Our warehouse moves crates by hand trolley between the racks and the packing benches. We want a shelf-lifting warehouse AGV: a low vehicle that drives under a four-legged shelf, lifts it and carries it away. Each comes with one shelf.

1. Load: 200 kg, in two crates of 600 x 400 mm side by side. Its centre may lie up to 150 mm off the shelf's centre.
2. Space: loaded, at most 900 mm wide and 1,000 mm long. Crossings leave a clear square of 1,100 mm for turning. The carried shelf surface stays below 450 mm, and its feet at least 20 mm off the floor.
3. Mass: vehicle and empty shelf together at most 200 kg, for our hoist.
4. Travel: 0.6 m/s laden, in both directions. Stop within 0.5 m on the level.
5. Floor: sills of 4 mm and ramps of 2.5 degrees.
6. Power: 48 V, for an eight-hour shift. It charges itself at our docks, which press on two contacts on the vehicle's left side, 191 and 235 mm above the floor. The dock's infrared beacon is 238 mm up and 89 mm behind the contacts' middle. One person can change the battery with hand tools.
7. Guidance: printed codes on the floor and under each shelf.
8. Surroundings: a dry hall at 5 to 40 °C, with dust and the odd spill. People work beside it, so it must suit ISO 3691-4. Around the lift, no gap may close below 25 mm on a finger. One person must be able to push a dead vehicle away.
9. Volume and cost: 200 a year, at a works cost below €9,000 each and with less than €15,000 of tooling.
10. Maker: a general machine builder with machining, sheet work, welding, painting and assembly. Its suppliers offer castings, forgings, mouldings, extrusions, printed parts, gears, rubber and electronics.

# The design

**1. What the load asks**

I budget 150 kg for vehicle and shelf, so 350 kg rolls. The lift raises payload, shelf, turntable and carriage: about 260 kg, or 2.5 kN. At 150 mm off centre the payload adds 200 × 9.81 × 0.15 = 294 N m of tilt.

**2. Turning inside 1,100 mm**

The shelf top is 810 x 860 mm, which holds both crates. Turned with the vehicle, it would sweep √(810² + 860²) = 1,181 mm, too much for the crossing. So a turntable holds the shelf's heading while the body turns beneath it.

The body is 630 x 810 mm, and 886 mm long over its safety edges. It sweeps a radius of 500 mm. The legs' inner corners stand at √(365² + 390²) = 534 mm, which leaves 34 mm. A top of 790 x 840 mm would hold the crates too, but leave only 20 mm, less than a finger's 25 mm. The price is that the shelf must be picked up nearly centred, so one camera reads its code up through the turntable and another reads the floor.

**3. Fifty millimetres of lift in a low body**

- A scissor lift with arms 10 degrees above flat would need 2.5 / tan 10° = 14 kN of push, and would fill the middle where the cameras look.
- Four Tr20 x 4 screws at the corners of a carriage leave the middle free. One toothed belt turns them together.

At the rated 4 kN the screws ask 4,000 × 0.004 / (2π × 0.35) = 7.3 N m. The 200 W servo gives 0.64 × 20 × 0.9 × 30/36 = 9.6 N m. The belt pulls 7.3 / 0.0239 = 305 N. The thread's lead angle is 4 degrees, so the greased screws should hold the load unaided, and the motor has a brake as well.

The worst corner load is about 1.5 kN on one screw, while the opposite screw is pulled up by about 0.2 kN. A thrust bearing takes the first, and the ball bearing below it the second. Four 20 mm rods in bronze sleeves take side loads.

Lowered, the pads stand at 337 mm, 19 mm under the standing shelf. Raised, they stand at 387 mm, and the feet hang 31 mm clear.

**4. A turntable that carries tilt**

A sealed four-point slewing bearing takes thrust and tilt in 25 mm of height. Its outer ring has 90 teeth, driven by an 18-tooth pinion. Shelf and load have an inertia of about 25 kg m². Reaching 8 rpm in half a second asks 25 × 0.84 / 0.5 = 42 N m, against 100 N m rated.

**5. Keeping six wheels on the floor**

Two driven wheels turn the vehicle on the spot, and four casters carry the corners. On a ramp's edge a rigid frame would lift its drive wheels.

- Springs that press 60 kg on the drive wheels empty still press 60 kg laden. At a friction of 0.6 that is 353 N, or 1.0 m/s² for 350 kg.
- Rockers let the grip grow with the load. Each joins a drive wheel to the caster behind it, on a pivot 140 mm behind the wheel.

With a centred load, the pivots take 221/361 of it and the wheels 156/296 of that: 32% running forwards. With the gearmotors' own weight I expect about 35% overall. A ramp of 2.5 degrees asks 5.6 mm of the wheel, and the rockers give 9 mm.

Each pivot carries up to 1.6 kN, 68 mm outside its seat. The axle's 25 mm shank then sees 110 N m / 1,534 mm³ = 72 MPa. A hollow 30 mm bar across the frame ties both seats together, and its ends stop the rockers.

**6. Drive torque and grip**

Climbing 2.5 degrees at a rolling resistance of 0.02 asks 350 × 9.81 × 0.064 = 220 N, or 8.8 N m a wheel. Each 400 W servo with its 30:1 gearbox gives 34 N m and 0.84 m/s. The gearbox is rated at 45 N m, so its supplier must confirm the short peaks of 68 N m and the wheel load on its output bearings.

The weak case is a load 150 mm forward. The drive wheels then keep about 73 kg, which grips with 430 N. That still climbs the ramp, but braking falls to about 0.9 m/s².

**7. Structure and skin within the tooling limit**

A moulded shell would use up the tooling money for 200 a year. I use laser-cut and folded steel: a 6 mm base with welded ribs, and a 2 mm shell that lifts off whole. The only mould is for the polyurethane tread.

The deck and lift plate are aluminium for the hoist's sake. The plate weighs 5.8 kg, and in steel it would weigh 17 kg. The deck is in two halves, which slide out sideways round the column with the lift plate in place.

The shelf top is 5 mm steel. Standing on its legs under 200 kg it sags about 14 mm, which leaves 5 mm over the lowered pads. At 4 mm it would sag about 25 mm, more than the gap of 19 mm.

**8. Power, stopping and cables**

- All four axes use one 75 mm gearbox body in three ratios, which serves the cost aim.
- The 48 V, 20 Ah lithium iron phosphate battery allows 960 / 8 = 120 W on average. Rolling takes about 60 W, and controls and lamps 36 W. The other 24 W must feed lifting, turning, brakes, contactor and the drives' own electronics; these are still to be added up, and may ask for a larger battery.
- The battery slides out through a side hatch with two screws.
- Stop buttons on both sides, and safety edges and scanners at both ends, feed a two-channel safety relay. It cuts the drives' torque, the contactor and the brakes' supply.
- A relay keeps the charging contacts dead away from the dock.
- A key switch releases the wheel brakes for pushing, on power from the battery or the hand charging socket.
- The carriage's four leads roll in one lying loop, never tighter than a radius of 47 mm. The wheel motors' leads hang in loops beside the rockers.

**Making**

- Base, rockers, shell and shelf: laser-cut, folded or rolled, welded, then powder-coated. Bearing seats and threads are masked.
- Lift foot, carriage and top beams: laser-cut aluminium plate, with all seats bored in one setting so that screws and rods line up.
- Hubs, rims, bearing blocks, screws, nuts and sleeves: turned.
- Pinion: hobbed and case-hardened, with its bore ground.
- Grille, breaker cradle and lead clamps: nylon powder printing, without tools.
- Bought: servos, gearboxes, bearings, belt, pulleys, casters, battery, switches, sensors and control units.

**Assembly and service**

1. Screw the front casters to the base.
2. Build the whole lift on its foot at the bench. Turn each screw until its nut meets the carriage, then clamp its pulley, so that the carriage lies level.
3. Lower the lift on to two dowels, bolt it down and tension the belt.
4. Fit cross bar, pivots, rockers and wheels, then the servo drives above them.
5. Lower the finished shell over everything. Add trays, harness and battery.
6. Fit turntable ring, deck halves, lift plate and pads.
7. Grease nuts and sleeves monthly, with the lift up and the deck off.

**Check against the brief**

1. Load: to be tested. 200 kg is within the lift's rating. Standing, the worst front caster carries about 125 of its 150 kg. Braking adds to that, the more the higher the crates, and must be worked out before the casters are chosen. The slewing bearing's tilt rating is to be confirmed.
2. Space: met, except that the feet's height at a ramp isn't shown, with only 2 mm to spare. Width is 810 mm, or 860 mm with the shelf crosswise, length 886 mm, turning circle 1,000 mm and carried surface 392 mm. The feet clear a level floor by 31 mm. At the foot of a ramp the leading ones come down to 31 - (430 - 221) × tan 2.5° = 22 mm. That is why the legs are 356 mm long: at 360 mm they would leave 18 mm, which misses the 20 mm. Laden, the standing shelf is only about 5 mm over the lowered pads, which is to be tested. Tilt under an off-centre load may use up the 2 mm and is to be tested; if it does, the lift must rise further, for which the carried surface has 58 mm left.
3. Mass: 150 kg budgeted, to be weighed. The pieces may add up to 170 kg, still under 200.
4. Travel: speed met, 0.84 m/s at the motors' rated speed. Stopping to be tested: 0.6² / (2 × 0.9) = 0.20 m in the weak case, plus reaction.
5. Floor: the rockers' travel suits the ramp. Sills are missed from a standstill with the load forward: on a 4 mm edge the front casters' 2.15 kN asks 2.15 × tan 26.7° = 1.1 kN, against 430 N of grip. A run-up may carry it over, which is to be tested; otherwise the sills need bevels, which the buyer must be asked about.
6. Power: contacts and beacon sensor met. Eight hours and the battery change are to be tested.
7. Guidance: one camera looks down and one up. Reading in dust is to be tested.
8. Surroundings:
   - ISO 3691-4 is to be assessed, including whether the scanners may guard people. They are obstacle scanners, and the safety edges' 38 mm is too short for a stop of 200 mm, so certified safety scanners must replace them, at a higher cost. These are usually taller than the 75 mm slots, which must then grow.
   - The finger gap sets two sizes. As the body turns, its safety edges pass the shelf's legs at 34 mm, of which an off-centre pick-up and leaning legs may take 9 mm; this is to be tested. Lift plate and deck keep 27 mm in work, but at the stop 360 - 37 - 298 = 25 mm, with nothing left for tolerances, so the stop tubes must be lengthened to cover these. Between them the turntable ring, 265 mm across, turns inside the column guard, so that only the guard's smooth side slides through the deck's hole. A ring of 297 mm outside the guard would dip into that hole 4 mm from its edge, 120 mm in under the plate. The guard ends 5 mm below the turning plate, too little for a finger to enter. Clean there only with a stop button pressed.
   - The pads also close on the shelf, and its feet on the floor, as they must. They may do so only with nobody in reach; how to watch the shelf's sides, which the scanners miss, has to be worked out.
   - Pushing by hand is to be tested, and so are heat, dust and spills.
9. Cost: not costed, and the tread's mould isn't priced either, so both limits stay open. The shared gearbox, the sheet construction and the single mould serve it. The two safety scanners of point 8 weigh against it and must be priced first.

**Scanners that guard people, toes under the shelf**

The model that follows has neither the certified safety scanners with their taller slots nor the watch over the shelf's sides that point 8 asks for. Both protect people and hold up its release.

design.py (build123d, millimetres) builds the pieces and their assembly, and ends with product, the parts list, where each made piece names the folder of its shop programs. Its other words: bodies: what moves as one, the first standing still; joins: how the copies of a body hold; joints: a tree, each at 0 in the pose drawn; stops: copies that meet at the end of a range; couples: gears, screws, belts and cables; rolls: how it runs on the floor; cables: drawn only; order: each copy with the way it comes from, and how far; show: about six seconds of the product at work; along: threaded on before the wire is fixed; carries: the load of its use; yearly: how many are made in a year; spec: the ratings, loads, sizes and flows of such a product; drives: what moves each axis; tools: tool points with their payload. Part 1 of 4:

FILE: design.py
"""Shelf-lifting warehouse vehicle: two drive wheels on rockers, four casters, a screw lift and a turntable, carrying its shelf."""
import math

from build123d import *


def ring(count, circle, start=0):
    """Even places on a bolt circle of that diameter."""
    return [(circle / 2 * math.cos(a), circle / 2 * math.sin(a)) for a in (math.radians(start + 360 * k / count) for k in range(count))]


def four(x, y):
    return [(x, y), (-x, y), (-x, -y), (x, -y)]


def about(centres, spots):
    return [(cx + x, cy + y) for cx, cy in centres for x, y in spots]


# ---------------------------------------------------------------- standard sizes
PITCH = {3: 0.5, 4: 0.7, 5: 0.8, 6: 1, 8: 1.25, 10: 1.5, 12: 1.75}
CLEAR = {3: 3.4, 4: 4.5, 5: 5.5, 6: 6.6, 8: 9}
SINK = 2.24  # ISO 10642 head, in diameters
CLINCH = {4: (5.4, 7.9), 5: (6.4, 8.7)}  # shank, body
STANDOFF_D = {3: 4.2, 5: 7.1}
LEAD_IN, EDGE_BREAK = 0.5, 0.3  # what is too large to tumble is dressed: its cut edges are broken on the mill, or at the bench with a hand-held edge mill
PILOT_PLAY = 0.06
KEY, KEY_SEAT, KEY_WAY = 5, 3, 2.3  # DIN 6885, 5 x 5: depth in shaft and in hub

# ---------------------------------------------------------------- shell
WIDTH, LENGTH, CORNER, SHEET = 630, 810, 50, 2
CLEARANCE, DECK_Z, DECK_T = 25, 294, 4
FOLD = 2  # inside radius of the 2 mm sheet
IN_X, IN_Y = WIDTH / 2 - SHEET, LENGTH / 2 - SHEET
CORNER_X, CORNER_Y = WIDTH / 2 - CORNER, LENGTH / 2 - CORNER
SEAM_Y = 345  # the far panel is butt-welded in and ground flush
SLOT_Z0, SLOT_Z1, SLOT_Y = 88, 163, 323
ARCH_R, ARCH_LIP = 88, 50  # the lip reaches over the tyre as its mudguard
LIGHT_X, LIGHT_Z, LENS_T, LENS_PROUD, LENS_DEEP, LENS_GAP = 185, 208, 20, 2, 26, 0.6
LENS_LEG = CORNER_X - LIGHT_X
LENS_SCREWS = [(-66, 36), (-14, 36)]
GRILLE, GRILLE_H, GRILLE_Z, GRILLE_WALL, GRILLE_SLOTS, GRILLE_PITCH = 76, 18, 240, 2.5, 9, 7
GRILLE_SCREWS, GRILLE_FACE, SPEAKER_DEEP = four(29, 29), 4, 12
EDGE_L, EDGE_H, EDGE_DEEP, EDGE_Z = 490, 30, 38, 40
RAIL_L, RAIL_H, RAIL_DEEP, RAIL_T, RAIL_BARB = 470, 18, 8, 2.5, 0.6
RAIL_SCREWS, RAIL_CABLE, EDGE_HOLE = [(-200, 0), (0, 0), (200, 0)], (60, 0), 9
CONTACT_AT, CONTACT_L, CONTACT_H, CONTACT_T = (-217, 213), 140, 75, 8
BAR_L, BAR_H, BAR_T, BAR_SUNK, BAR_R = 132, 22, 4, 3, 3.5
BAR_AT, BAR_SCREWS, CONTACT_SCREWS = [(0, 22), (0, -22)], [(-54, 0), (0, 0), (54, 0)], [(-46, 0), (46, 0)]
STUD_SLEEVE, STUD_HOLE, TERMINAL_T, TERMINAL_REACH, TERMINAL_L = 10, 10.5, 0.8, 10, 14  # each bar's middle screw clamps bar, brass sleeve and lug, metal on metal
PORT_AT, PORT_D = (-128, 238), 18
BREAKER_AT, BREAKER_W, BREAKER_NOSE, BREAKER_H, BREAKER_DEEP = (150, 222), 18, 45, 80, 50  # DIN 43880, one module
CRADLE_SCREWS = four(15, 16)
BUTTON_D, BUTTON_AT = 19, [(211, 263 - 33 * k) for k in range(3)]
STOP_AT, STOP_BOX, STOP_DEEP, STOP_HOLE = (296, 250), 64, 46, 22.3  # IEC 60947-5-1 mounting hole
HATCH_W, HATCH_H, HATCH_Z, HATCH_GAP, HATCH_SCREW_Z, PULL = 94, 184, 183, 0.8, 83, (22, 90)  # far side
STAY_L, STAY_SPAN, STAY_H, STAY_W, BUFFER = 88, 52, 53, 40, (12, 6)  # the stay lies across the hatch, below the battery's plugs, and presses its buffer 1 mm against the battery
RELEASE_AT, INLET_AT, INLET_D = (-211, 250), (198, 140), 24  # brake release and hand charging socket on the far side
TAB_T, LEDGE_W, LEDGE_HOLE = 5, 22, 12
SIDE_LEDGE_L, SIDE_LEDGE_SCREWS = 660, [-300, -100, 100, 300]
END_LEDGE_L, END_LEDGE_SCREWS = 340, [-150, -25, 25, 150]
LUG_L, LUG_W, LUG_HOLE, LUG_X, LUG_Y = 40, 26, 16, 120, 180
SCANNER_Y, SCANNER_SCREWS, GLAND_D, GLAND_L = 366, [(-26, 0), (26, 0)], 11, 8
TRAY_POSTS, TRAY_POST_H = [(x, y) for x in (-84, 84) for y in (338, 364)], 30
CABLE_HOLE, CABLE_WAY = 20, (-95, 314)  # grommets behind the speaker, in the rear cross rib and in the control tray
ANTENNA_AT, ANTENNA_D = (240, 355), 12  # under the rear slot's ceiling, outside the steel
BLIND_HOLE = 12.5  # takes the antenna or a blind grommet
KEY_HOLE = 12  # lets a hexagon key through to a screw
DECK_HOLE, DECK_GAP = 305, 1
SEAL_W, SEAL_T, SEAL_Y0, SEAL_Y1 = 24, 2, 212, 379  # closes the deck's seam over the electrics
DUCT_Z, DUCT_L, DUCT_W, DUCT_H, DUCT_TIES = 174, 170, 46, 26, (-72, 0, 72)

# ---------------------------------------------------------------- base and casters
BASE_T, BASE_GAP = 6, 1.5
FLOOR = CLEARANCE + BASE_T
RIB_X, RIB_L, RIB_H, RIB_T, CROSS_RIB_Y = 155, 760, 42, 6, (-232, 332)
RIB_TAB, RIB_TAB_H, RIB_TAB_PLAY, LONG_RIB_TABS, CROSS_RIB_TABS = 30, 5, 0.2, (-140, 160), (-50, 50)  # tabs in the base's slots place the ribs for welding
BAY_X, BAY_Y, TOE_BAY_X, WHEEL_BAY_Y, PIVOT_BAY_X, PIVOT_BAY_Y = 162, 58, 254, 80, 234, 116
CASTER_X, FRONT_CASTER_Y, REAR_CASTER_Y = 234, -245, 272
CASTER_H, CASTER_D, CASTER_W, CASTER_TRAIL, CASTER_EYE = 100, 75, 28, 24, 134
CASTER_PLATE, CASTER_PLATE_T, CASTER_SCREWS = 76, 5, four(30, 30)
SEAT_T, SEAT_R, SEAT_W, SEAT_SPAN, SEAT_L, SEAT_SCREWS = 6, 6, 80, 136, 208, four(26, 93)
SEAT_TOP = CASTER_H + SEAT_T

# ---------------------------------------------------------------- servo motors and reducers
MOTOR_SQ, MOTOR_PILOT, MOTOR_SHAFT, MOTOR_SHAFT_L, MOTOR_FLANGE_T = 60, 50, 14, 30, 8  # the usual 60 mm servo flange
MOTOR_SCREWS = ring(4, 70, 45)
MOTOR_L = {400: 135, 200: 112}
MOTOR_SOCKETS, SOCKET_H = (16, 42), 12  # encoder and power, from the tail
BOX_SQ, BOX_REACH, BOX_NECK, NOSE_D, NOSE_H = 75, 115, 64, 60, 12  # the cube holds the bevel gears and output bearings, the neck the planetary stage
BOX_SCREWS = ring(4, 84, 45)
OUT_FLANGE_D, OUT_FLANGE_Z, OUT_FLANGE_SCREWS = 48, 23, ring(6, 34)
OUT_SHAFT, OUT_SHOULDER, OUT_SHAFT_L = 16, 15, 22
WHEEL_RATIO, LIFT_RATIO, TURN_RATIO = 30, 20, 50

# ---------------------------------------------------------------- drive units
WHEEL_D, WHEEL_W, RIM_D, HUB_D, CAP_D, CAP_T = 160, 36, 144, 106, 96, 8
AXLE_Z = WHEEL_D / 2
RIM_SCREWS, RIM_BORE_D, RIM_BORE_DEEP, CAP_SCREWS = ring(6, 126, 90), 11, 6.5, ring(3, 70, 90)
HUB_BACK, HUB_SEAT, HUB_WEB, HUB_TOP, HUB_CAVITY, HUB_FLANGE_D = -8, 3, 10, 43, 56, 142
RIM_GROOVES, RIM_GROOVE_W, RIM_GROOVE_DEEP = (8, 25), 3, 1  # they key the tread
# Each drive wheel shares a rocker with the caster behind it, so that all six wheels stand and the two driven ones carry about 35% of the weight, laden or empty.
CARRIER_X, CARRIER_T, CARRIER_LOW, CARRIER_HIGH, MOTOR_TILT = 239, 10, 28, 134, 40
PIVOT_Y, PIVOT_Z, PIVOT_D, PIVOT_PLAY, PIVOT_FLOAT, PIVOT_WASHER = 140, 66, 30, 0.06, 0.2, (9, 40, 3)
PIVOT_SHANK, SHANK_GRIP = 25, 0.05  # each axle is pressed into its seat up to the shoulder
# A hollow shaft through both pivot seats, in front of the lift's screws, carries their bending across the frame; its ends stop the rockers
CROSS_BAR_Y, CROSS_BAR_Z, CROSS_BAR_D, CROSS_BAR_BORE, CROSS_BAR_PLAY, CROSS_BAR_END = 85, 60, 30, 18, 0.03, CARRIER_X + CARRIER_T
ROCK = 2.5  # degrees each way: 6 mm at the wheel, which spans 9 mm between it and the line of the casters; a ramp of 3 degrees asks 7
STOP_EYE = CROSS_BAR_D + 4 * math.hypot(PIVOT_Y - CROSS_BAR_Y, PIVOT_Z - CROSS_BAR_Z) * math.sin(math.radians(ROCK / 2))
PIVOT_SEAT_X, PIVOT_SEAT_T, PIVOT_SEAT_L, PIVOT_SEAT_H, PIVOT_SEAT_R, PIVOT_SEAT_AT = RIB_X + RIB_T / 2, 34, 102, 50, 8, (112, 62)
PIVOT_SEAT_SCREWS = [(110, 47), (110, 77)]
PIVOT_BUSH, PIVOT_FLANGE, PIVOT_FLANGE_T, PIVOT_BUSH_L, PIVOT_GRIP = 34, 42, 2, 26, 0.03  # ISO 3547 flanged bush
TUBE_D, TUBE_BORE, TUBE_L, TUBE_PLAY = 45, 32, 76, 0.2
PIVOT_SHOULDER = PIVOT_SEAT_X + PIVOT_SEAT_T
TUBE_X = PIVOT_SHOULDER + PIVOT_FLOAT + PIVOT_FLANGE_T
PIVOT_L = TUBE_L + 2 * (PIVOT_FLANGE_T + PIVOT_FLOAT)
RIB_TIES, CARRIER_TIES = [(CROSS_BAR_Y - 70, RIB_H / 2), (PIVOT_Y + 70, RIB_H / 2)], [(72, 114), (-56, 58)]  # they hold the blanks on the mill
BRIDGE_X, BRIDGE_Y, BRIDGE_W, BRIDGE_L, BRIDGE_T = 212, 86, 84, 252, 6  # the cap plate carries the drives over the rocker
PILLAR_AT, PILLAR_L, PILLAR_TAP = [(0, 23), (-17, 92), (17, 92)], 140, 14
BRIDGE_Z = FLOOR + PILLAR_L
DRIVE_L, DRIVE_W, DRIVE_H, DRIVE_SCREWS, PAD_T = 118, 76, 32, [(0, -55), (0, 55)], 0.5
DRIVE_AT = [(0, -62), (0, 62)]

# ---------------------------------------------------------------- lift
RISE, DROP, OVERRUN = 15, 35, 2  # a stroke of 50; at the lower stop a finger's 25 mm is left between lift plate and deck
FOOT_T, FOOT_X, FOOT_Y = 10, 146, 212
FOOT_Z = FLOOR + FOOT_T
FOOT_SCREWS, FOOT_DOWELS = four(132, 55) + four(72, 196), [(-112, 0), (112, 0)]
DOWEL_D, DOWEL_L, DOWEL_PLAY, DOWEL_SLOT = 6, 16, 0.03, 8  # both dowels are pressed into the base; in the foot a hole takes the one, and a slot along their line the other
SCREW_X, SCREW_Y, GUIDE_Y = 115, 130, 188
SCREW_AT, GUIDE_AT = four(SCREW_X, SCREW_Y), four(SCREW_X, GUIDE_Y)
SCREW_D, LEAD, SCREW_ROOT, NUT_MINOR, NUT_MAJOR, FLANK_PLAY = 20, 4, 15.5, 16, 20.5, 0.1  # Tr20 x 4, ISO 2904
THREAD_CHAMFER = 2.5  # past the root, so that the thread runs out without a feather edge
BEARING_GRIP = 0.01  # m5 on the lower journals, N7 in the top seats
FOOT_FLOAT = 0.2  # the 6002's outer ring slides in its H7 seat and stays this far from the shoulder, so that the locknut loads no ball
TOP_FLOAT = 1  # the top journal slides in its bearing until the beam is tight, so that only the foot takes thrust
RADIAL, THRUST, TOP_BEARING = (15, 32, 9), (17, 30, 9), (12, 28, 8)  # 6002, 51103, 6001
JOURNAL, THRUST_JOURNAL, TOP_JOURNAL = RADIAL[0] + BEARING_GRIP, THRUST[0] + BEARING_GRIP, 11.97
RADIAL_SEAT, TOP_SEAT = RADIAL[1], TOP_BEARING[1] - BEARING_GRIP
HOUSING_PILOT, HOUSING_FLANGE, HOUSING_FLANGE_T, HOUSING_SCREWS = 40, 62, 8, ring(4, 52, 45)
RADIAL_Z, THRUST_Z = 3, 16
RADIAL_TOP = RADIAL_Z + RADIAL[2]
PULLEY_Z = THRUST_Z + THRUST[2]
CLAMP_HUB_D, CLAMP_HUB_L, CLAMP_SLIT, CLAMP_SCREW_AT = 42, 14, 1.5, (15, 5, 6)  # each screw is turned until its nut meets the carriage, and then its pulley is clamped
SCREW_TIP, THREAD_Z0, THREAD_Z1, THREAD_RELIEF = -13, 127, 233, 8
BELT_PITCH, BELT_W, BELT_BACK, BELT_LINE, BELT_L = 5, 15, 1.7, 0.57, 1350  # HTD 5M, endless; it goes on slack, before the idlers
SCREW_TEETH, MOTOR_TEETH, IDLER_D = 30, 36, 50
SCREW_PULLEY_R, MOTOR_PULLEY_R = (n * BELT_PITCH / (2 * math.pi) - BELT_LINE for n in (SCREW_TEETH, MOTOR_TEETH))
BELT_Z = FOOT_Z + PULLEY_Z + CLAMP_HUB_L + 2.5
IDLER_X, IDLER_Y = MOTOR_PULLEY_R + BELT_BACK + IDLER_D / 2, SCREW_Y + SCREW_PULLEY_R + BELT_BACK + IDLER_D / 2
IDLER_AT = [(IDLER_X, IDLER_Y), (-IDLER_X, IDLER_Y)]
LIFT_MOTOR_Y, STOOL_T, STOOL_H, STOOL_W, STOOL_SPAN, STOOL_L, STOOL_SCREWS, STOOL_SLOT = 259, 5, 74, 102, 100, 184, four(81, 39), 13
# a screw through the rear cross rib draws the stool back to tension the belt; a long key reaches it through the rear wall, beside the scanner's lead
JACK_X, JACK_Z, JACK_BAR_H, JACK_BAR_T = 12, 65, 20, 6
COVER_AT, COVER_L, COVER_W, COVER_GAP, COVER_SCREWS = (0, -128), 148, 104, 1, four(66, 30)  # under the belt's front run and the turntable's gearmotor
CARRIAGE_Z, CARRIAGE_T, CARRIAGE_X, CARRIAGE_Y, CARRIAGE_WAIST = 243, 12, 145, 216, 165
CARRIAGE_TOP = CARRIAGE_Z + CARRIAGE_T
BUSH_D, BUSH_FLANGE, BUSH_FLANGE_T, BUSH_SCREWS, NUT_DROP, SLEEVE_DROP = 32, 54, 12, ring(4, 43, 45), 30, 38
NUT_FLOAT = 0.4  # the guides place the carriage; each nut finds its screw before it is tightened
NIPPLE, NIPPLE_THREAD, NIPPLE_TAP, GREASE_HOLE, GREASE_GROOVE = 6, 5.5, 7, 3, (22, 3)  # DIN 71412 B; each nut and sleeve takes No. 2 lithium grease monthly, with the lift up and the deck off
GUIDE_D, GUIDE_PILOT, GUIDE_PILOT_L, GUIDE_PLAY, STOP_TUBE = 20, 14, 3, 0.06, (32, 5)
BEAM_T, BEAM_X, BEAM_Y0, BEAM_Y1 = 12, 140, 106, 210
BEAM_Z = DECK_Z - BEAM_T
BEAM_ARM_R, WIPER_R, WIPER_LIP, WIPER_SPLIT = 164, 163, 3, 0.5  # the beams' arms and a rubber wiper on a steel ring close the gap round the column guard
WIPER_SCREWS = [ring(1, 316, angle)[0] for angle in (10, 70, 110, 170)]
STOP_TUBE_L = CARRIAGE_Z - SLEEVE_DROP - DROP - OVERRUN - FOOT_Z
LIMIT_Y, LIMIT_W, LIMIT_SCREWS, SENSOR_GAP = 178, 44, [(-14, 197), (14, 197)], 1.2
LIMIT_Z = [CARRIAGE_TOP + RISE, CARRIAGE_Z - DROP]  # each trips as the carriage's leading edge reaches its middle
CAMERA, CAMERA_H, CAMERA_SCREWS, CAMERA_PORT = 50, 36, [(0, -18), (0, 18)], 18
ARCH_H, ARCH_SPAN, ARCH_L, ARCH_SCREWS, CAMERA_WELL = 84, 96, 144, [(-62, 0), (62, 0)], 84  # the floor camera comes out downward
# The carriage's four leads roll side by side in one lying loop, between a clamp under the carriage and one on a trough that covers the belt; their radius stays over 47
TROUGH_X, TROUGH_Y, TROUGH_W, TROUGH_LIP, TROUGH_WALL, TROUGH_PILLAR_L = (-160, 148), 68, 72, 14, 90, 60
TROUGH_Z, TROUGH_PILLARS = FOOT_Z + TROUGH_PILLAR_L, [(-90, 43), (90, 43)]
LANES = {"camera": (53, 5), "motor": (63, 8), "encoder": (73, 5), "zero": (83, 4)}  # place and diameter of each lead
LEAD_CLAMP_X, LEAD_CLAMP_W, LEAD_CLAMP_L, LEAD_CLAMP_H, LEAD_GRIP = 56, 14, 62, 12, 0.3
LEAD_RUN = 20  # straight between each clamp and the loop; the lift's rise takes up 12 of it
LEAD_CLAMP_SCREWS = [(LEAD_CLAMP_X, TROUGH_Y + y) for y in (-24, 24)]

# ---------------------------------------------------------------- turntable
GUARD_D, GUARD_T, GUARD_H = 272, 1.5, 100
RING_D, RING_Z, RING_H, RING_WEB, RING_WALL = 265, 325, 35, 15, 5  # its skirt turns inside the guard, so that no edge comes down on a finger at the deck's hole
PLATE_D, PLATE_T, PLATE_SCREWS = 540, 10, ring(8, 240, 22.5)
PLATE_Z = RING_Z + RING_H
GRIP_T, GRIP_R0, GRIP_R1, GRIP_GAP = 2, 150, 262, 20
MODULE, RING_TEETH, PINION_TEETH, BACKLASH = 2, 90, 18, 0.15
PINION_AT, TURN_MOTOR_ANGLE = (0, -MODULE * (RING_TEETH + PINION_TEETH) / 2), 115
SLEW_BORE, SLEW_RACE, SLEW_H, SLEW_STEP, SLEW_PILOT = 80, 132, 22, 3, 138
SLEW_INNER_SCREWS, SLEW_OUTER_SCREWS, SLEW_DOWELS = ring(8, 104, 22.5), ring(8, 154), ring(2, 104)
SLEW_DOWEL_SUNK = 8  # both dowels are pressed into the inner ring; in the carriage a hole places the one, and a slot along their line clocks the other
SPACER_Z, SPACER_D, SPACER_BORE = CARRIAGE_TOP + SLEW_STEP + SLEW_H, 172, 130
SPACER_H = PLATE_Z - RING_WEB - SPACER_Z
RING_RECESS = SLEW_STEP + 0.5  # takes the spacer's spigot; above it the ring has the spacer's bore
TIE_HOLES = four(52, 142)  # for cable ties
GUARD_LUG_R, GUARD_LUG_ANGLES = 121, (45, 135, 225, 315)
ZERO_AT, FLAG_Z, FLAG_L, FLAG_ANGLE = (0, 108), 22, 28, 112.5

# ---------------------------------------------------------------- battery and electrics
BATTERY_L, BATTERY_W, BATTERY_H, BATTERY_X, BATTERY_Y = 480, 84, 148, -15, -268
BATTERY_SCREWS, BATTERY_TRAY_X, CLAMP_W = four(245, 14), (-283, 260), 60
RAMP_L, RAMP_W, RAMP_ANGLE = 20, 70, 30  # leads the battery from the hatch on to its tray
SOCKET_D, SOCKET_L, PLUG_D, PLUG_L, PLUG_THREAD, PLUG_ELBOW = 18, 6, 22, 26, 5, (20, 17)  # the battery's three angled plugs; the elbow's reach and height
SEAT_TRAY_SCREWS = [(side * (x - CASTER_X), BATTERY_Y + y - FRONT_CASTER_Y) for x, y in BATTERY_SCREWS if x > 0 for side in (1, -1)]
TRAY_Z, TRAY_LIP = SLOT_Z1 + TRAY_POST_H, 14
TRAY_TOP = TRAY_Z + SHEET
POWER_TRAY, CONTROL_TRAY = (540, 324, 378), (440, 224, 378)  # length, inner and outer edge
# place on the tray, turn, and length, width and height of each unit
POWER_UNITS = {"Fuse": ((235, 351), 0, (44, 26, 26)), "Converter": ((138, 351), 0, (96, 46, 30)), "Distribution block": ((28, 351), 0, (70, 40, 24)),
               "Contactor": ((-56, 351), 0, (44, 42, 46)), "Precharge relay": ((-120, 351), 0, (30, 40, 30)), "Charge diode": ((-178, 351), 0, (30, 44, 24)),
               "Charge relay": ((-239, 351), 0, (34, 40, 36))}
CONTROL_UNITS = {"Controller": ((-163, 301), 90, (112, 104, 40)), "Safety relay": ((134, 301), 90, (108, 45, 50)), "Wireless module": ((190, 301), 90, (84, 48, 24))}
EAR = 7
# each unit's sockets, row by row
UNIT_SOCKETS = {"Fuse": ["charge battery breaker"], "Converter": ["plus minus safety board controller"], "Distribution block": ["2 1 3 4", "charge plus converter battery"],
                "Contactor": ["in out", "coil bypass tap"], "Precharge relay": ["command", "bypass coil"], "Charge diode": ["socket plus", "minus bars"],
                "Charge relay": ["minus state", "out plus"], "Controller": ["board floor shelf wireless safety", "supply battery drives service"],
                "Safety relay": ["drives supply coil left right release reset", "front fore bus board aft rear"], "Wireless module": ["link antenna"]}
BOARD_AT, BOARD_L, BOARD_W, BOARD_T, BOARD_POST_H, BOARD_SCREW_X, BOARD_ROW = (0, 300), 150, 90, 1.6, 10, 69, 39
BOARD_SCREWS = [(i * BOARD_SCREW_X, j * BOARD_ROW) for i in (-1, 0, 1) for j in (-1, 1)]
# the board's sockets, in the four gaps between its screws
BOARD_GROUPS = [["supply", "speaker", "bus", "charge"], ["zero", "upper", "lower", "dock"], ["strip 2", "strip 4", "strip 3", "strip 1"], ["safety", "halt", "start"]]
BOARD_SOCKETS = {name: ((k % 2 - 0.5) * BOARD_SCREW_X + 56 * ((i + 0.5) / len(names) - 0.5), (2 * (k // 2) - 1) * BOARD_ROW) for k, names in enumerate(BOARD_GROUPS) for i, name in enumerate(names)}

# ---------------------------------------------------------------- shelf
SHELF_W, SHELF_L, SHELF_T, LEG, LEG_WALL, LEG_R, LEG_L = 810, 860, 5, 40, 2, 4, 356  # the legs stay a finger's 25 mm clear of the turning body, and their feet 20 mm clear of a ramp
GUSSET_L, GUSSET_H, GUSSET_T = 62, 52, 4
SHELF_Z = PLATE_Z + PLATE_T + GRIP_T
SHELF_HANG = SHELF_Z - LEG_L

# ---------------------------------------------------------------- turned sections: radius, height, chamfer, corner radius
HUB = [(6, 0), (OUT_FLANGE_D / 2, 0), (OUT_FLANGE_D / 2, HUB_BACK, LEAD_IN), (HUB_FLANGE_D / 2, HUB_BACK, 1), (HUB_FLANGE_D / 2, HUB_SEAT, LEAD_IN), ((HUB_D - PILOT_PLAY) / 2, HUB_SEAT),
       ((HUB_D - PILOT_PLAY) / 2, HUB_TOP, 1), (HUB_CAVITY / 2, HUB_TOP, LEAD_IN), (HUB_CAVITY / 2, HUB_WEB), (6, HUB_WEB)]
RIM = [(HUB_D / 2, 0, 1), (RIM_D / 2, 0), (RIM_D / 2, WHEEL_W), (HUB_D / 2, WHEEL_W, 1)]
TREAD = [(RIM_D / 2, 0), (WHEEL_D / 2 - 0.4, 0, 1.5), (WHEEL_D / 2, WHEEL_W / 2), (WHEEL_D / 2 - 0.4, WHEEL_W, 1.5), (RIM_D / 2, WHEEL_W)]
HUB_CAP = [(0, -3), (HUB_CAVITY / 2 - 0.1, -3, LEAD_IN), (HUB_CAVITY / 2 - 0.1, 0), (CAP_D / 2, 0), (CAP_D / 2, CAP_T, 0, 5), (0, CAP_T)]
PIVOT_TUBE = [(TUBE_BORE / 2, 0), (TUBE_D / 2, 0, LEAD_IN), (TUBE_D / 2, TUBE_L, LEAD_IN), (TUBE_BORE / 2, TUBE_L)]
PIVOT_AXLE = [(0, -PIVOT_SEAT_T - RIB_T), ((PIVOT_SHANK + SHANK_GRIP) / 2, -PIVOT_SEAT_T - RIB_T, 1), ((PIVOT_SHANK + SHANK_GRIP) / 2, 0), (PIVOT_D / 2, 0, EDGE_BREAK), (PIVOT_D / 2, PIVOT_L, 1), (0, PIVOT_L)]
CROSS_BAR = [(CROSS_BAR_BORE / 2, -CROSS_BAR_END), (CROSS_BAR_D / 2, -CROSS_BAR_END, 1), (CROSS_BAR_D / 2, CROSS_BAR_END, 1), (CROSS_BAR_BORE / 2, CROSS_BAR_END)]
HOUSING = [(RADIAL_SEAT / 2, -3, LEAD_IN), ((HOUSING_PILOT - PILOT_PLAY) / 2, -3, LEAD_IN), ((HOUSING_PILOT - PILOT_PLAY) / 2, 0), (HOUSING_FLANGE / 2, 0, LEAD_IN),
           (HOUSING_FLANGE / 2, HOUSING_FLANGE_T, LEAD_IN), (20, HOUSING_FLANGE_T), (20, THRUST_Z + 5, LEAD_IN), (THRUST[1] / 2 + 0.1, THRUST_Z + 5, LEAD_IN), (THRUST[1] / 2 + 0.1, THRUST_Z),
           (9, THRUST_Z), (9, RADIAL_TOP + 1), (13, RADIAL_TOP + 1), (13, RADIAL_TOP + FOOT_FLOAT), (RADIAL_SEAT / 2, RADIAL_TOP + FOOT_FLOAT)]
LOCK_THREAD, LOCK_RELIEF = 12, (9.5, 0.5, 3.5)  # locknut thread; its relief's diameter, start and end
# the locknut clamps the 6002's inner ring against the first shoulder; the second stands on the thrust bearing
LIFT_SCREW = [(0, SCREW_TIP), (LOCK_THREAD / 2, SCREW_TIP, 1.2), (LOCK_THREAD / 2, LOCK_RELIEF[1]), (LOCK_RELIEF[0] / 2, LOCK_RELIEF[1]), (LOCK_RELIEF[0] / 2, LOCK_RELIEF[2]), (JOURNAL / 2, LOCK_RELIEF[2], LEAD_IN),
              (JOURNAL / 2, RADIAL_TOP), (THRUST_JOURNAL / 2, RADIAL_TOP, EDGE_BREAK), (THRUST_JOURNAL / 2, PULLEY_Z), (SCREW_D / 2, PULLEY_Z, EDGE_BREAK),
              (SCREW_D / 2, THREAD_Z0 - THREAD_RELIEF), (JOURNAL / 2, THREAD_Z0 - THREAD_RELIEF), (JOURNAL / 2, THREAD_Z0),
              (SCREW_D / 2, THREAD_Z0 + THREAD_CHAMFER), (SCREW_D / 2, THREAD_Z1, 2), (JOURNAL / 2, THREAD_Z1), (JOURNAL / 2, BEAM_Z - FOOT_Z - TOP_FLOAT), (TOP_JOURNAL / 2, BEAM_Z - FOOT_Z - TOP_FLOAT),
              (TOP_JOURNAL / 2, BEAM_Z - FOOT_Z + TOP_BEARING[2] + 1, LEAD_IN), (0, BEAM_Z - FOOT_Z + TOP_BEARING[2] + 1)]
SPACER = [(SPACER_BORE / 2, 0.5 - SLEW_STEP, LEAD_IN), ((SLEW_PILOT - PILOT_PLAY) / 2, 0.5 - SLEW_STEP, LEAD_IN), ((SLEW_PILOT - PILOT_PLAY) / 2, 0), (SPACER_D / 2, 0, LEAD_IN), (SPACER_D / 2, SPACER_H, LEAD_IN),
          ((SLEW_PILOT - PILOT_PLAY) / 2, SPACER_H), ((SLEW_PILOT - PILOT_PLAY) / 2, SPACER_H + SLEW_STEP, LEAD_IN), (SPACER_BORE / 2, SPACER_H + SLEW_STEP, LEAD_IN)]
RING = [(SLEW_PILOT / 2, RING_H - RING_WEB, 1), (RING_D / 2 - RING_WALL, RING_H - RING_WEB, 0, 2), (RING_D / 2 - RING_WALL, 0, LEAD_IN), (RING_D / 2, 0, 1), (RING_D / 2, RING_H, LEAD_IN),
        (SPACER_BORE / 2, RING_H, LEAD_IN), (SPACER_BORE / 2, RING_H - RING_WEB + RING_RECESS, LEAD_IN), (SLEW_PILOT / 2, RING_H - RING_WEB + RING_RECESS)]
PINION = [(OUT_SHAFT / 2, 0, LEAD_IN), (MODULE * (PINION_TEETH + 2) / 2, 0, LEAD_IN), (MODULE * (PINION_TEETH + 2) / 2, OUT_SHAFT_L, LEAD_IN), (OUT_SHAFT / 2, OUT_SHAFT_L, LEAD_IN)]


def rod_section(d, length, pilot, pilot_l):
    r = (pilot - PILOT_PLAY) / 2
    return [(0, -pilot_l), (r, -pilot_l, LEAD_IN), (r, 0), (d / 2, 0, LEAD_IN), (d / 2, length, LEAD_IN), (r, length), (r, length + pilot_l, LEAD_IN), (0, length + pilot_l)]


def bush_section(bore, drop, rise, play, mouth=1):
    r = (BUSH_D - play) / 2
    return [(bore / 2, -drop, mouth), (BUSH_D / 2, -drop, LEAD_IN), (BUSH_D / 2, -BUSH_FLANGE_T), (BUSH_FLANGE / 2, -BUSH_FLANGE_T, LEAD_IN), (BUSH_FLANGE / 2, 0, LEAD_IN), (r, 0), (r, rise, 1), (bore / 2, rise, mouth)]


GUIDE_ROD = rod_section(GUIDE_D, BEAM_Z - FOOT_Z, GUIDE_PILOT, GUIDE_PILOT_L)
ROD_TAP = (8, 20)  # size and depth of the thread in each end of the guide rods, and in the outer end of the pivot axles
LIFT_NUT = bush_section(NUT_MINOR, NUT_DROP, 10, NUT_FLOAT, THREAD_CHAMFER)
GUIDE_SLEEVE = bush_section(GUIDE_D + GUIDE_PLAY, SLEEVE_DROP, BEAM_Z - CARRIAGE_Z - RISE - OVERRUN, PILOT_PLAY)

# ---------------------------------------------------------------- hole patterns that several pieces share
BOTH = [Rot(0, 0, 0), Rot(0, 0, 180)]
LEFT_RIGHT = (1, -1)
SEAT_AT = [(side * CASTER_X, FRONT_CASTER_Y) for side in LEFT_RIGHT]
PAD_AT = [(side * CASTER_X, REAR_CASTER_Y) for side in LEFT_RIGHT]
BRIDGE_AT = [(side * BRIDGE_X, BRIDGE_Y) for side in LEFT_RIGHT]
BASE_TAPS = about(SEAT_AT, SEAT_SCREWS) + about(BRIDGE_AT, PILLAR_AT)
LUG_SCREWS = four(IN_X - LUG_HOLE, LUG_Y) + four(LUG_X, IN_Y - LUG_HOLE)
DECK_SCREWS = [(IN_X - LEDGE_HOLE, y) for y in SIDE_LEDGE_SCREWS] + [(x, side * (IN_Y - LEDGE_HOLE)) for x in END_LEDGE_SCREWS if x > 0 for side in (1, -1)]
CARRIER_BOX_SCREWS = [(x, y + AXLE_Z) for x, y in ring(4, 84, 45 - MOTOR_TILT)]
CAP_PLATE_TAPS = about(DRIVE_AT, DRIVE_SCREWS)
TURN_BOX_SCREWS = about([PINION_AT], ring(4, 84, 45 + TURN_MOTOR_ANGLE))
GUARD_SCREWS = ring(4, 2 * GUARD_LUG_R, GUARD_LUG_ANGLES[0])
SIDE = Plane((WIDTH / 2, 0, 0), (0, 1, 0), (1, 0, 0))
FAR = Plane((-WIDTH / 2, 0, 0), (0, -1, 0), (-1, 0, 0))
FRONT = Plane((0, -LENGTH / 2, 0), (1, 0, 0), (0, -1, 0))
REAR = Plane((0, LENGTH / 2, 0), (-1, 0, 0), (0, 1, 0))


def unit_screws(unit):
    (x, y), turn, (length, _, _) = unit
    return about([(x, y)], ring(2, length + 2 * EAR, turn))


# ================================================================ sketch and feature helpers
UP, DOWN = (Align.CENTER, Align.CENTER, Align.MIN), (Align.CENTER, Align.CENTER, Align.MAX)


def corners(points):
    """Each corner of a closed outline (x, y, chamfer, radius) as its way in, the middle of its arc if it has one, and its way out."""
    out = []
    for k, p in enumerate(points):
        before, here, after = (Vector(*q[:2]) for q in (points[k - 1], p, points[(k + 1) % len(points)]))
        chamfer_size, radius = (*p[2:], 0, 0)[:2]
        a, b = (before - here).normalized(), (after - here).normalized()
        half = math.acos(max(-1, min(1, a.dot(b)))) / 2
        back = radius / math.tan(half) if radius else chamfer_size
        middle = here + (a + b).normalized() * (radius / math.sin(half) - radius) if radius else None
        out.append((here + a * back, middle, here + b * back))
    return out


def section(points, plane=Plane.XZ):
    """The face inside such an outline."""
    turns, edges = corners(points), []
    for (start, middle, end), (following, _, _) in zip(turns, turns[1:] + turns[:1]):
        if middle is not None:
            edges.append(Edge.make_three_point_arc(start, middle, end))
        elif (end - start).length > 1e-6:
            edges.append(Edge.make_line(start, end))
        if (following - end).length > 1e-6:
            edges.append(Edge.make_line(end, following))
    return plane * Face(Wire(edges))


def outline(points, plane=Plane.XY):
    """A flat outline of (x, y) or (x, y, corner radius)."""
    return section([(*p[:2], 0, *p[2:]) for p in points], plane)


def folded(line, t, r, plane):
    """The section of a sheet of thickness t that follows a middle line through bends of inside radius r."""
    line, sides = [Vector(*p) for p in line], {1: [], -1: []}
    ways = [(b - a).normalized() for a, b in zip(line, line[1:])]
    for k, p in enumerate(line):
        a, b = ways[max(k - 1, 0)], ways[min(k, len(ways) - 1)]
        turn = a.cross(b).Z
        left = Vector(-a.Y - b.Y, a.X + b.X) / (1 + a.dot(b))
        for side, points in sides.items():
            q = p + left * (side * t / 2)
            points.append((q.X, q.Y, 0 if abs(turn) < 0.1 else r if turn * side > 0 else r + t))
    return outline(sides[1] + sides[-1][::-1], plane)


def hat(length, span, height, t):
    """Middle line of a top-hat bracket that stands on z = 0."""
    half = [(length / 2, t / 2), (span / 2 + t / 2, t / 2), (span / 2 + t / 2, height - t / 2)]
    return half + [(-x, z) for x, z in half[::-1]]


def level(z):
    return Plane.XY.offset(z)


def under(z):
    """A plane that looks down, for holes from below; flip() gives places on it."""
    return Plane((0, 0, z), (1, 0, 0), (0, 0, -1))


def flip(spots):
    return [(x, -y) for x, y in spots]


def holes(plane, spots, d, depth):
    with Locations(plane), Locations(*spots):
        Cylinder(d / 2, depth, align=DOWN, mode=Mode.SUBTRACT)


def cones(plane, spots, mouth, d):
    with Locations(plane), Locations(*spots):
        Cone(d / 2, mouth / 2, (mouth - d) / 2, align=DOWN, mode=Mode.SUBTRACT)


def countersunk(plane, spots, size, depth, d=None):
    holes(plane, spots, d or CLEAR[size], depth)
    cones(plane, spots, SINK * size, d or CLEAR[size])


def bores(plane, spots, d, depth):
    """A seat with its lead-in."""
    holes(plane, spots, d, depth)
    cones(plane, spots, d + 2 * LEAD_IN, d)


def blind_taps(plane, spots, size, depth):
    holes(plane, spots, size, depth)
    holes(plane, spots, round(size - PITCH[size], 1), depth + 3 * PITCH[size])


def windows(plane, spots, w, h, r, depth):
    with Locations(plane), Locations(*spots):
        add(Solid.extrude(outline([(x, y, r) for x, y in four(w / 2, h / 2)]), (0, 0, -depth)), mode=Mode.SUBTRACT)


def slab(w, h, t, r=0, z=0, at=(0, 0), mode=Mode.ADD):
    extrude(outline([(at[0] + x, at[1] + y, r) for x, y in four(w / 2, h / 2)], level(z)), t, dir=(0, 0, 1), mode=mode)


def posts(plane, spots, d, height):
    with Locations(plane), Locations(*spots):
        Cylinder(d / 2, height, align=UP)


def hexagon(flats, z=0):
    return outline(ring(6, flats / math.cos(math.radians(30))), level(z))


def gear(teeth, turn=0):
    """Involute teeth of 20 degrees; one tooth stands at the angle turn."""
    pitch_r = MODULE * teeth / 2
    base_r, tip_r, root_r = pitch_r * math.cos(math.radians(20)), pitch_r + MODULE, pitch_r - 1.25 * MODULE
    involute = lambda r: math.tan(math.acos(min(1, base_r / r))) - math.acos(min(1, base_r / r))
    half = lambda r: (math.pi * MODULE - BACKLASH) / (4 * pitch_r) + involute(pitch_r) - involute(r)
    low, edges = max(base_r, root_r), []
    for k in range(teeth):
        at = lambda r, side, k=k: Vector(r, 0).rotate(Axis.Z, turn + 360 * k / teeth + side * math.degrees(half(r)))
        flank = [low, pitch_r, tip_r] if low < pitch_r - 2 else [low, (low + tip_r) / 2 - 0.3, tip_r]
        if low > root_r:
            edges += [Edge.make_line(at(root_r, side), at(low, side)) for side in (-1, 1)]
        edges += [Edge.make_three_point_arc(*(at(r, side) for r in flank)) for side in (-1, 1)]
        edges += [Edge.make_line(at(tip_r, -1), at(tip_r, 1)), Edge.make_line(at(root_r, 1), at(root_r, -1, k + 1))]
    return Face(Wire(edges))


def thread_turn(r0, r1, z):
    """One turn of a trapezoidal groove from radius r0 (its bottom) to r1, with its middle at height z on +x."""
    half = lambda r: LEAD / 4 + FLANK_PLAY / 2 + math.copysign(1, r1 - r0) * (r - (SCREW_D - LEAD / 2) / 2) * math.tan(math.radians(15))
    groove = section([(r0, z - half(r0)), (r1, z - half(r1)), (r1, z + half(r1)), (r0, z + half(r0))])
    return Solid.sweep(groove, Wire([Edge.make_helix(LEAD, LEAD, SCREW_D / 2, center=(0, 0, z))]), is_frenet=True)


# ================================================================ base
def make_base_plate(dressed=True):
    top = level(BASE_T)
    bay = [(WIDTH, -WHEEL_BAY_Y), (TOE_BAY_X, -WHEEL_BAY_Y, 8), (TOE_BAY_X, -BAY_Y, 4), (BAY_X, -BAY_Y, 8), (BAY_X, BAY_Y, 8), (PIVOT_BAY_X, BAY_Y, 4), (PIVOT_BAY_X, PIVOT_BAY_Y, 8), (WIDTH, PIVOT_BAY_Y)]
    with BuildPart() as p:
        slab(2 * (IN_X - BASE_GAP), 2 * (IN_Y - BASE_GAP), BASE_T, CORNER - SHEET - BASE_GAP)
        for side in LEFT_RIGHT:  # open to the side, so that the rockers slide on to their axle
            extrude(outline([(side * x, *rest) for x, *rest in bay]), BASE_T, dir=(0, 0, 1), mode=Mode.SUBTRACT)
            windows(top, [(side * (CASTER_X + CASTER_EYE / 2), REAR_CASTER_Y)], CASTER_EYE, CASTER_EYE, 0, BASE_T)
        holes(top, SEAT_AT + PAD_AT, CASTER_EYE, BASE_T)
        uprights = p.edges().filter_by(Axis.Z).filter_by_position(Axis.Y, 1 - CORNER_Y, CORNER_Y - 1).group_by(Axis.X)
        fillet(uprights[0] + uprights[-1], 2)  # the bays' mouths
        windows(top, [(0, 0)], ARCH_L + 6, CAMERA_WELL, 12, BASE_T)
        windows(top, [COVER_AT], COVER_L + 2 * COVER_GAP, COVER_W + 2 * COVER_GAP, 12 + COVER_GAP, BASE_T)
        holes(top, about(ring(2, 2 * SCANNER_Y, 90), SCANNER_SCREWS) + IDLER_AT, KEY_HOLE, BASE_T)  # under the scanners' screws and the idlers' studs
        holes(top, SCREW_AT, 30, BASE_T)  # to reach the locknuts
        windows(top, [(side * RIB_X, y) for side in LEFT_RIGHT for y in LONG_RIB_TABS], RIB_T + RIB_TAB_PLAY, RIB_TAB + RIB_TAB_PLAY, 0, BASE_T)
        windows(top, [(x, y) for x in CROSS_RIB_TABS for y in CROSS_RIB_Y], RIB_TAB + RIB_TAB_PLAY, RIB_T + RIB_TAB_PLAY, 0, BASE_T)
        if dressed:
            chamfer(p.edges().filter_by(Plane.XY), EDGE_BREAK)
        holes(top, BASE_TAPS, 6, BASE_T)
        cones(under(0), flip(BASE_TAPS), 6 + 2 * EDGE_BREAK, 6)
        countersunk(under(0), flip(FOOT_SCREWS), 6, BASE_T)
        holes(top, FOOT_DOWELS, DOWEL_D, BASE_T)
        countersunk(under(0), flip(LUG_SCREWS), 5, BASE_T)
    return p.part


def rib_tabs(places):
    for x in places:
        slab(RIB_TAB, RIB_TAB_H, RIB_T, 0, -RIB_T / 2, (x, -RIB_TAB_H / 2))


# for the cross bar and the pivot axle, with as much play as the welded ribs can be out of line; the weight keeps it taken up
RIB_BORES = {(CROSS_BAR_Y, CROSS_BAR_Z - FLOOR): CROSS_BAR_D + 0.5, (PIVOT_Y, PIVOT_Z - FLOOR): PIVOT_SHANK + RIB_TAB_PLAY}
RIB_TAPS = [(y, z - FLOOR) for y, z in PIVOT_SEAT_SCREWS]


def make_long_rib():
    x, crest, face = RIB_L / 2, PIVOT_SEAT_AT[1] + PIVOT_SEAT_H / 2 + 3 - FLOOR, level(RIB_T / 2)
    boss = [(PIVOT_Y + 55, RIB_H, 20), (PIVOT_Y + 20, crest, 25), (CROSS_BAR_Y - 20, crest, 25), (CROSS_BAR_Y - 55, RIB_H, 20)]
    with BuildPart() as p:
        extrude(outline([(-x, 0), (x, 0), (x, 12), (x - 40, RIB_H), *boss, (40 - x, RIB_H), (-x, 12)], level(-RIB_T / 2)), RIB_T, dir=(0, 0, 1))
        rib_tabs(LONG_RIB_TABS)
        for spot, d in RIB_BORES.items():
            bores(face, [spot], d, RIB_T)
        holes(face, RIB_TAPS, 6, RIB_T)
        holes(face, RIB_TIES, CLEAR[8], RIB_T)
    return p.part


def make_cross_rib():
    with BuildPart() as p:
        x = RIB_X - RIB_T / 2  # the lower corners clear the long ribs' welds
        extrude(section([(-x, 0, 7), (x, 0, 7), (x, RIB_H), (-x, RIB_H)], level(-RIB_T / 2)), RIB_T, dir=(0, 0, 1))
        rib_tabs(CROSS_RIB_TABS)
        holes(level(RIB_T / 2), [(CABLE_WAY[0], RIB_H / 2)], CABLE_HOLE, RIB_T)
        holes(level(RIB_T / 2), [(JACK_X, JACK_Z - FLOOR)], CLEAR[6], RIB_T)
    return p.part


def make_caster_seat():
    height = SEAT_TOP - FLOOR
    with BuildPart() as p:
        extrude(folded(hat(SEAT_L, SEAT_SPAN, height, SEAT_T), SEAT_T, SEAT_R, Plane.YZ), SEAT_W / 2, both=True)
        holes(level(SEAT_T), SEAT_SCREWS, CLEAR[6], SEAT_T)
        holes(level(height), CASTER_SCREWS, 6, SEAT_T)
        holes(level(height), SEAT_TRAY_SCREWS, 5, SEAT_T)
    return p.part


# ================================================================ shell
def shell_openings():
    """Scanner slots, wheel arches and lamp windows, right through the shell."""
    for turn in BOTH:
        slot = outline([(SLOT_Y, SLOT_Z0, FOLD), (LENGTH, SLOT_Z0), (LENGTH, SLOT_Z1), (SLOT_Y, SLOT_Z1, FOLD)], Plane.YZ)
        extrude(turn * slot, WIDTH, both=True, mode=Mode.SUBTRACT)
    extrude(outline([(-ARCH_R, 0), (ARCH_R, 0), (ARCH_R, AXLE_Z), (-ARCH_R, AXLE_Z)], Plane.YZ), WIDTH, both=True, mode=Mode.SUBTRACT)
    holes(SIDE, [(0, AXLE_Z)], 2 * ARCH_R, WIDTH)
    with Locations(*[(x, y, LIGHT_Z) for x, y in four(LIGHT_X + 100, CORNER_Y + 100)]):
        Box(200, 200, LENS_T + 2 * LENS_GAP, mode=Mode.SUBTRACT)


def skin_edges(part):
    """The cut edges of a wall's two skins, without the butt-welded seams and the short ends that the lenses hide."""
    across = lambda edge: abs(edge.length - SHEET) < 0.01
    rims = [edge for face in part.faces() if any(map(across, face.edges())) for edge in face.edges() if not across(edge)]
    return [edge for edge in rims if {round(abs(v.Y), 2) for v in edge.vertices()} not in ({SEAM_Y}, {CORNER_Y})]

def make_shell_wall(dressed=True):
    x, y = WIDTH / 2 - SHEET / 2, LENGTH / 2 - SHEET / 2
    with BuildPart() as p:
        line = [(-x, -SEAM_Y), (-x, -y), (x, -y), (x, y), (-x, y), (-x, SEAM_Y)]
        extrude(folded(line, SHEET, CORNER - SHEET, level(CLEARANCE)), DECK_Z - CLEARANCE, dir=(0, 0, 1))
        shell_openings()
        windows(SIDE, [STOP_AT], STOP_BOX, STOP_BOX, 1, SHEET)
        windows(SIDE, [BREAKER_AT], BREAKER_W + 0.6, BREAKER_NOSE + 0.6, 0, SHEET)
        if dressed:
            chamfer(skin_edges(p.part), EDGE_BREAK)
        holes(SIDE, about([BREAKER_AT], CRADLE_SCREWS), CLEAR[3], SHEET)
        holes(SIDE, BUTTON_AT, BUTTON_D + 0.4, SHEET)
        holes(SIDE, [PORT_AT], PORT_D + 0.4, SHEET)
        holes(SIDE, about([CONTACT_AT], CONTACT_SCREWS), CLINCH[5][0], SHEET)
        holes(SIDE, about([CONTACT_AT], about(BAR_AT, BAR_SCREWS)), 20, SHEET)  # air round the live nuts
        holes(FRONT, about([(0, GRILLE_Z)], GRILLE_SCREWS), CLEAR[4], SHEET)
        holes(FRONT, [(0, GRILLE_Z)], CABLE_HOLE, SHEET)
        holes(REAR, [(-JACK_X, JACK_Z)], BLIND_HOLE, SHEET)  # for the key to the belt's jack screw
        for end in (FRONT, REAR):
            holes(end, about([(0, EDGE_Z)], RAIL_SCREWS), CLINCH[4][0], SHEET)
            holes(end, about([(0, EDGE_Z)], [RAIL_CABLE]), EDGE_HOLE, SHEET)
    return p.part


def make_far_panel(dressed=True):
    with BuildPart() as p:
        extrude(outline([(-SEAM_Y, CLEARANCE), (SEAM_Y, CLEARANCE), (SEAM_Y, DECK_Z), (-SEAM_Y, DECK_Z)], FAR), SHEET, dir=(1, 0, 0))
        shell_openings()
        windows(FAR, [(-STOP_AT[0], STOP_AT[1])], STOP_BOX, STOP_BOX, 1, SHEET)
        windows(FAR, [(-BATTERY_Y, HATCH_Z)], HATCH_W, HATCH_H, 4, SHEET)
        if dressed:
            chamfer(skin_edges(p.part), EDGE_BREAK)
        holes(FAR, [RELEASE_AT], BUTTON_D + 0.4, SHEET)
        holes(FAR, [INLET_AT], INLET_D + 0.4, SHEET)
    return p.part


def make_slot_liner():
    y, z0, z1 = SLOT_Y - SHEET / 2, SLOT_Z0 - SHEET / 2, SLOT_Z1 + SHEET / 2
    with BuildPart() as p:
        extrude(folded([(IN_Y, z0), (y, z0), (y, z1), (IN_Y, z1)], SHEET, FOLD, Plane.YZ), IN_X, both=True)
        slab(2 * IN_X, 2 * IN_Y, DECK_Z, CORNER - SHEET, mode=Mode.INTERSECT)
        holes(level(SLOT_Z0), about([(0, SCANNER_Y)], SCANNER_SCREWS), CLEAR[4], SHEET)
        holes(level(SLOT_Z0), [(0, SCANNER_Y)], GLAND_D + 1, SHEET)
        holes(level(SLOT_Z1 + SHEET), TRAY_POSTS, STANDOFF_D[5], SHEET)
        holes(level(SLOT_Z1 + SHEET), [ANTENNA_AT], BLIND_HOLE, SHEET)
    return p.part


def make_arch_lip():
    drop = AXLE_Z - FLOOR - 1
    with BuildPart() as p:
        with BuildSketch():
            with BuildLine():
                for r in (ARCH_R, ARCH_R + SHEET):
                    ThreePointArc((-r, 0), (0, r), (r, 0))
                for side in (1, -1):
                    Polyline((side * ARCH_R, 0), (side * ARCH_R, -drop), (side * (ARCH_R + SHEET), -drop), (side * (ARCH_R + SHEET), 0))
            make_face()
        extrude(amount=ARCH_LIP, dir=(0, 0, -1))
    return p.part


def make_stop_box():
    half = STOP_BOX / 2 + SHEET / 2
    with BuildPart() as p:
        for plane in (Plane.XZ, Plane.YZ):
            line = [(-half, 0), (-half, -STOP_DEEP - SHEET / 2), (half, -STOP_DEEP - SHEET / 2), (half, 0)]
            extrude(folded(line, SHEET, FOLD, plane), STOP_BOX / 2 - FOLD, both=True)
        holes(level(-STOP_DEEP), [(0, 0)], STOP_HOLE, SHEET)
    return p.part


def ledge(length, width, spots, size):
    """A tapped flat bar; its edge y = 0 lies against the wall."""
    with BuildPart() as p:
        extrude(outline([(-length / 2, 0), (-length / 2, -width, 3), (length / 2, -width, 3), (length / 2, 0)]), TAB_T, dir=(0, 0, 1))
        holes(level(TAB_T), spots, size, TAB_T)
    return p.part


SIDE_LEDGE_TAPS, END_LEDGE_TAPS = ([(x, -LEDGE_HOLE) for x in row] for row in (SIDE_LEDGE_SCREWS, END_LEDGE_SCREWS))
LENS_TAB_TAPS = [(x + LENS_LEG / 2, y - CORNER + SHEET) for x, y in LENS_SCREWS]
HATCH_TAB_W, HATCH_TAB_LAP = 28, 12
HATCH_TAB_TAP = (0, HATCH_SCREW_Z - HATCH_H / 2 - HATCH_TAB_LAP)


def make_side_ledge():
    return ledge(SIDE_LEDGE_L, LEDGE_W, SIDE_LEDGE_TAPS, 5)


def make_end_ledge():
    return ledge(END_LEDGE_L, LEDGE_W, END_LEDGE_TAPS, 5)


def make_shell_lug():
    return ledge(LUG_L, LUG_W, [(0, -LUG_HOLE)], 5)


def make_lens_tab():
    return ledge(LENS_LEG, LEDGE_W, LENS_TAB_TAPS, 4)


def make_hatch_tab():
    return ledge(50, HATCH_TAB_W, [HATCH_TAB_TAP], 4)


def make_hatch():
    with BuildPart() as p:
        slab(HATCH_W - 2 * HATCH_GAP, HATCH_H - 2 * HATCH_GAP, SHEET, 4, -SHEET)
        holes(level(0), ring(2, 2 * HATCH_SCREW_Z, 90), CLEAR[4], SHEET)
        windows(level(0), [(0, 0)], *PULL, 2, SHEET)
    return p.part


def make_hatch_stay():
    with BuildPart() as p:
        extrude(folded(hat(STAY_L, STAY_SPAN, STAY_H, SHEET), SHEET, FOLD, Plane.YZ), STAY_W / 2, both=True)
    return p.part


def make_deck_seal():
    with BuildPart() as p:
        slab(SEAL_W, SEAL_Y1 - SEAL_Y0, SEAL_T, 2, at=(0, (SEAL_Y0 + SEAL_Y1) / 2))
    return p.part


def make_deck_half(dressed=True):
    with BuildPart() as p:
        x, y = WIDTH / 2, LENGTH / 2
        extrude(outline([(DECK_GAP / 2, -y), (x, -y, CORNER), (x, y, CORNER), (DECK_GAP / 2, y)]), DECK_T, dir=(0, 0, 1))
        holes(level(DECK_T), [(0, 0)], DECK_HOLE, DECK_T)
        if dressed:
            chamfer(p.edges().filter_by(Plane.XY), EDGE_BREAK)
        countersunk(level(DECK_T), DECK_SCREWS, 5, DECK_T)
    return p.part


def corner_band(r0, r1, leg, z):
    """A strip that runs along an end wall and round the corner, about the corner's centre."""
    return outline([(-leg, r0), (r0, r0, r0 - LENS_GAP), (r0, LENS_GAP), (r1, LENS_GAP), (r1, r1, r1 - LENS_GAP), (-leg, r1)], level(z))


def make_corner_lens():
    with BuildPart() as p:
        extrude(corner_band(CORNER + LENS_PROUD - LENS_DEEP, CORNER + LENS_PROUD, LENS_LEG - LENS_GAP, -LENS_T / 2), LENS_T, dir=(0, 0, 1))
        holes(level(LENS_T / 2), LENS_SCREWS, CLEAR[4], LENS_T)
    return p.part


def make_grille():
    inner = GRILLE - 2 * GRILLE_WALL
    with BuildPart() as p:
        slab(GRILLE, GRILLE, GRILLE_H, 6)
        fillet(p.edges().group_by(Axis.Z)[-1], 2)
        slab(inner, inner, GRILLE_H - GRILLE_FACE, 3.5, mode=Mode.SUBTRACT)
        for x, y in GRILLE_SCREWS:
            slab(13.5, 13.5, GRILLE_H - GRILLE_FACE, 4, at=(x + math.copysign(1, x), y + math.copysign(1, y)))
        holes(under(0), GRILLE_SCREWS, 5, 10)  # for M4 heat-set inserts
        for k in range(GRILLE_SLOTS):
            y = (k - (GRILLE_SLOTS - 1) / 2) * GRILLE_PITCH
            windows(level(GRILLE_H), [(0, y)], round(2 * math.sqrt(33 ** 2 - y ** 2)), 3, 1.4, GRILLE_FACE)
    return p.part


def make_breaker_cradle():
    with BuildPart() as p:
        slab(40, 44, BREAKER_DEEP + 4, 3, -BREAKER_DEEP - 4)
        slab(BREAKER_W + 0.6, 46, BREAKER_DEEP, 0, -BREAKER_DEEP, mode=Mode.SUBTRACT)
        for x in (-15, 15):
            slab(12, 20, BREAKER_DEEP - 4, 0, 4 - BREAKER_DEEP, at=(x, 0), mode=Mode.SUBTRACT)
        holes(level(0), CRADLE_SCREWS, 2.3, 11)
    return p.part


CONTACT_BORE, CONTACT_BORE_DEEP = 10, 5


def make_contact_insulator():
    with BuildPart() as p:
        slab(CONTACT_L, CONTACT_H, CONTACT_T, 4)
        windows(level(CONTACT_T), BAR_AT, BAR_L + 0.4, BAR_H + 0.4, BAR_R, BAR_SUNK)
        holes(level(CONTACT_T), about(BAR_AT, BAR_SCREWS[::2]) + CONTACT_SCREWS, CLEAR[5], CONTACT_T)
        holes(level(CONTACT_T), BAR_AT, STUD_HOLE, CONTACT_T)
        holes(level(CONTACT_T), CONTACT_SCREWS, CONTACT_BORE, CONTACT_BORE_DEEP)
    return p.part


def make_contact_bar():
    with BuildPart() as p:
        slab(BAR_L, BAR_H, BAR_T, BAR_R)
        countersunk(level(BAR_T), BAR_SCREWS, 5, BAR_T)
    return p.part


RAIL_OUTSIDE = [(RAIL_H / 2, 0), (RAIL_H / 2, RAIL_DEEP - 3), (RAIL_H / 2 + RAIL_BARB, RAIL_DEEP - 3), (RAIL_H / 2 - RAIL_BARB, RAIL_DEEP)]
RAIL_HALF = RAIL_OUTSIDE + [(RAIL_H / 2 - 2, RAIL_DEEP), (RAIL_H / 2 - 2, RAIL_T)]
RAIL_SECTION = RAIL_HALF + [(-y, z) for y, z in RAIL_HALF[::-1]]


def make_edge_rail():
    with BuildPart() as p:
        extrude(outline(RAIL_SECTION, Plane.YZ), RAIL_L / 2, both=True)
        holes(level(RAIL_T), RAIL_SCREWS, CLEAR[4], RAIL_T)
        holes(level(RAIL_T), [RAIL_CABLE], EDGE_HOLE + 3, RAIL_T)
    return p.part


# ================================================================ drive units
def make_hub():
    with BuildPart() as p:
        revolve(section(HUB), Axis.Z)
        holes(level(HUB_WEB), OUT_FLANGE_SCREWS, CLEAR[6], HUB_WEB)
        holes(level(HUB_SEAT), RIM_SCREWS, 6, HUB_SEAT - HUB_BACK)
        blind_taps(level(HUB_TOP), CAP_SCREWS, 4, 10)
    return p.part


def rim_grooves(mode):
    r0, r1 = RIM_D / 2 - RIM_GROOVE_DEEP, RIM_D / 2
    for z in RIM_GROOVES:
        revolve(section([(r0, z), (r1, z), (r1, z + RIM_GROOVE_W), (r0, z + RIM_GROOVE_W)]), Axis.Z, mode=mode)
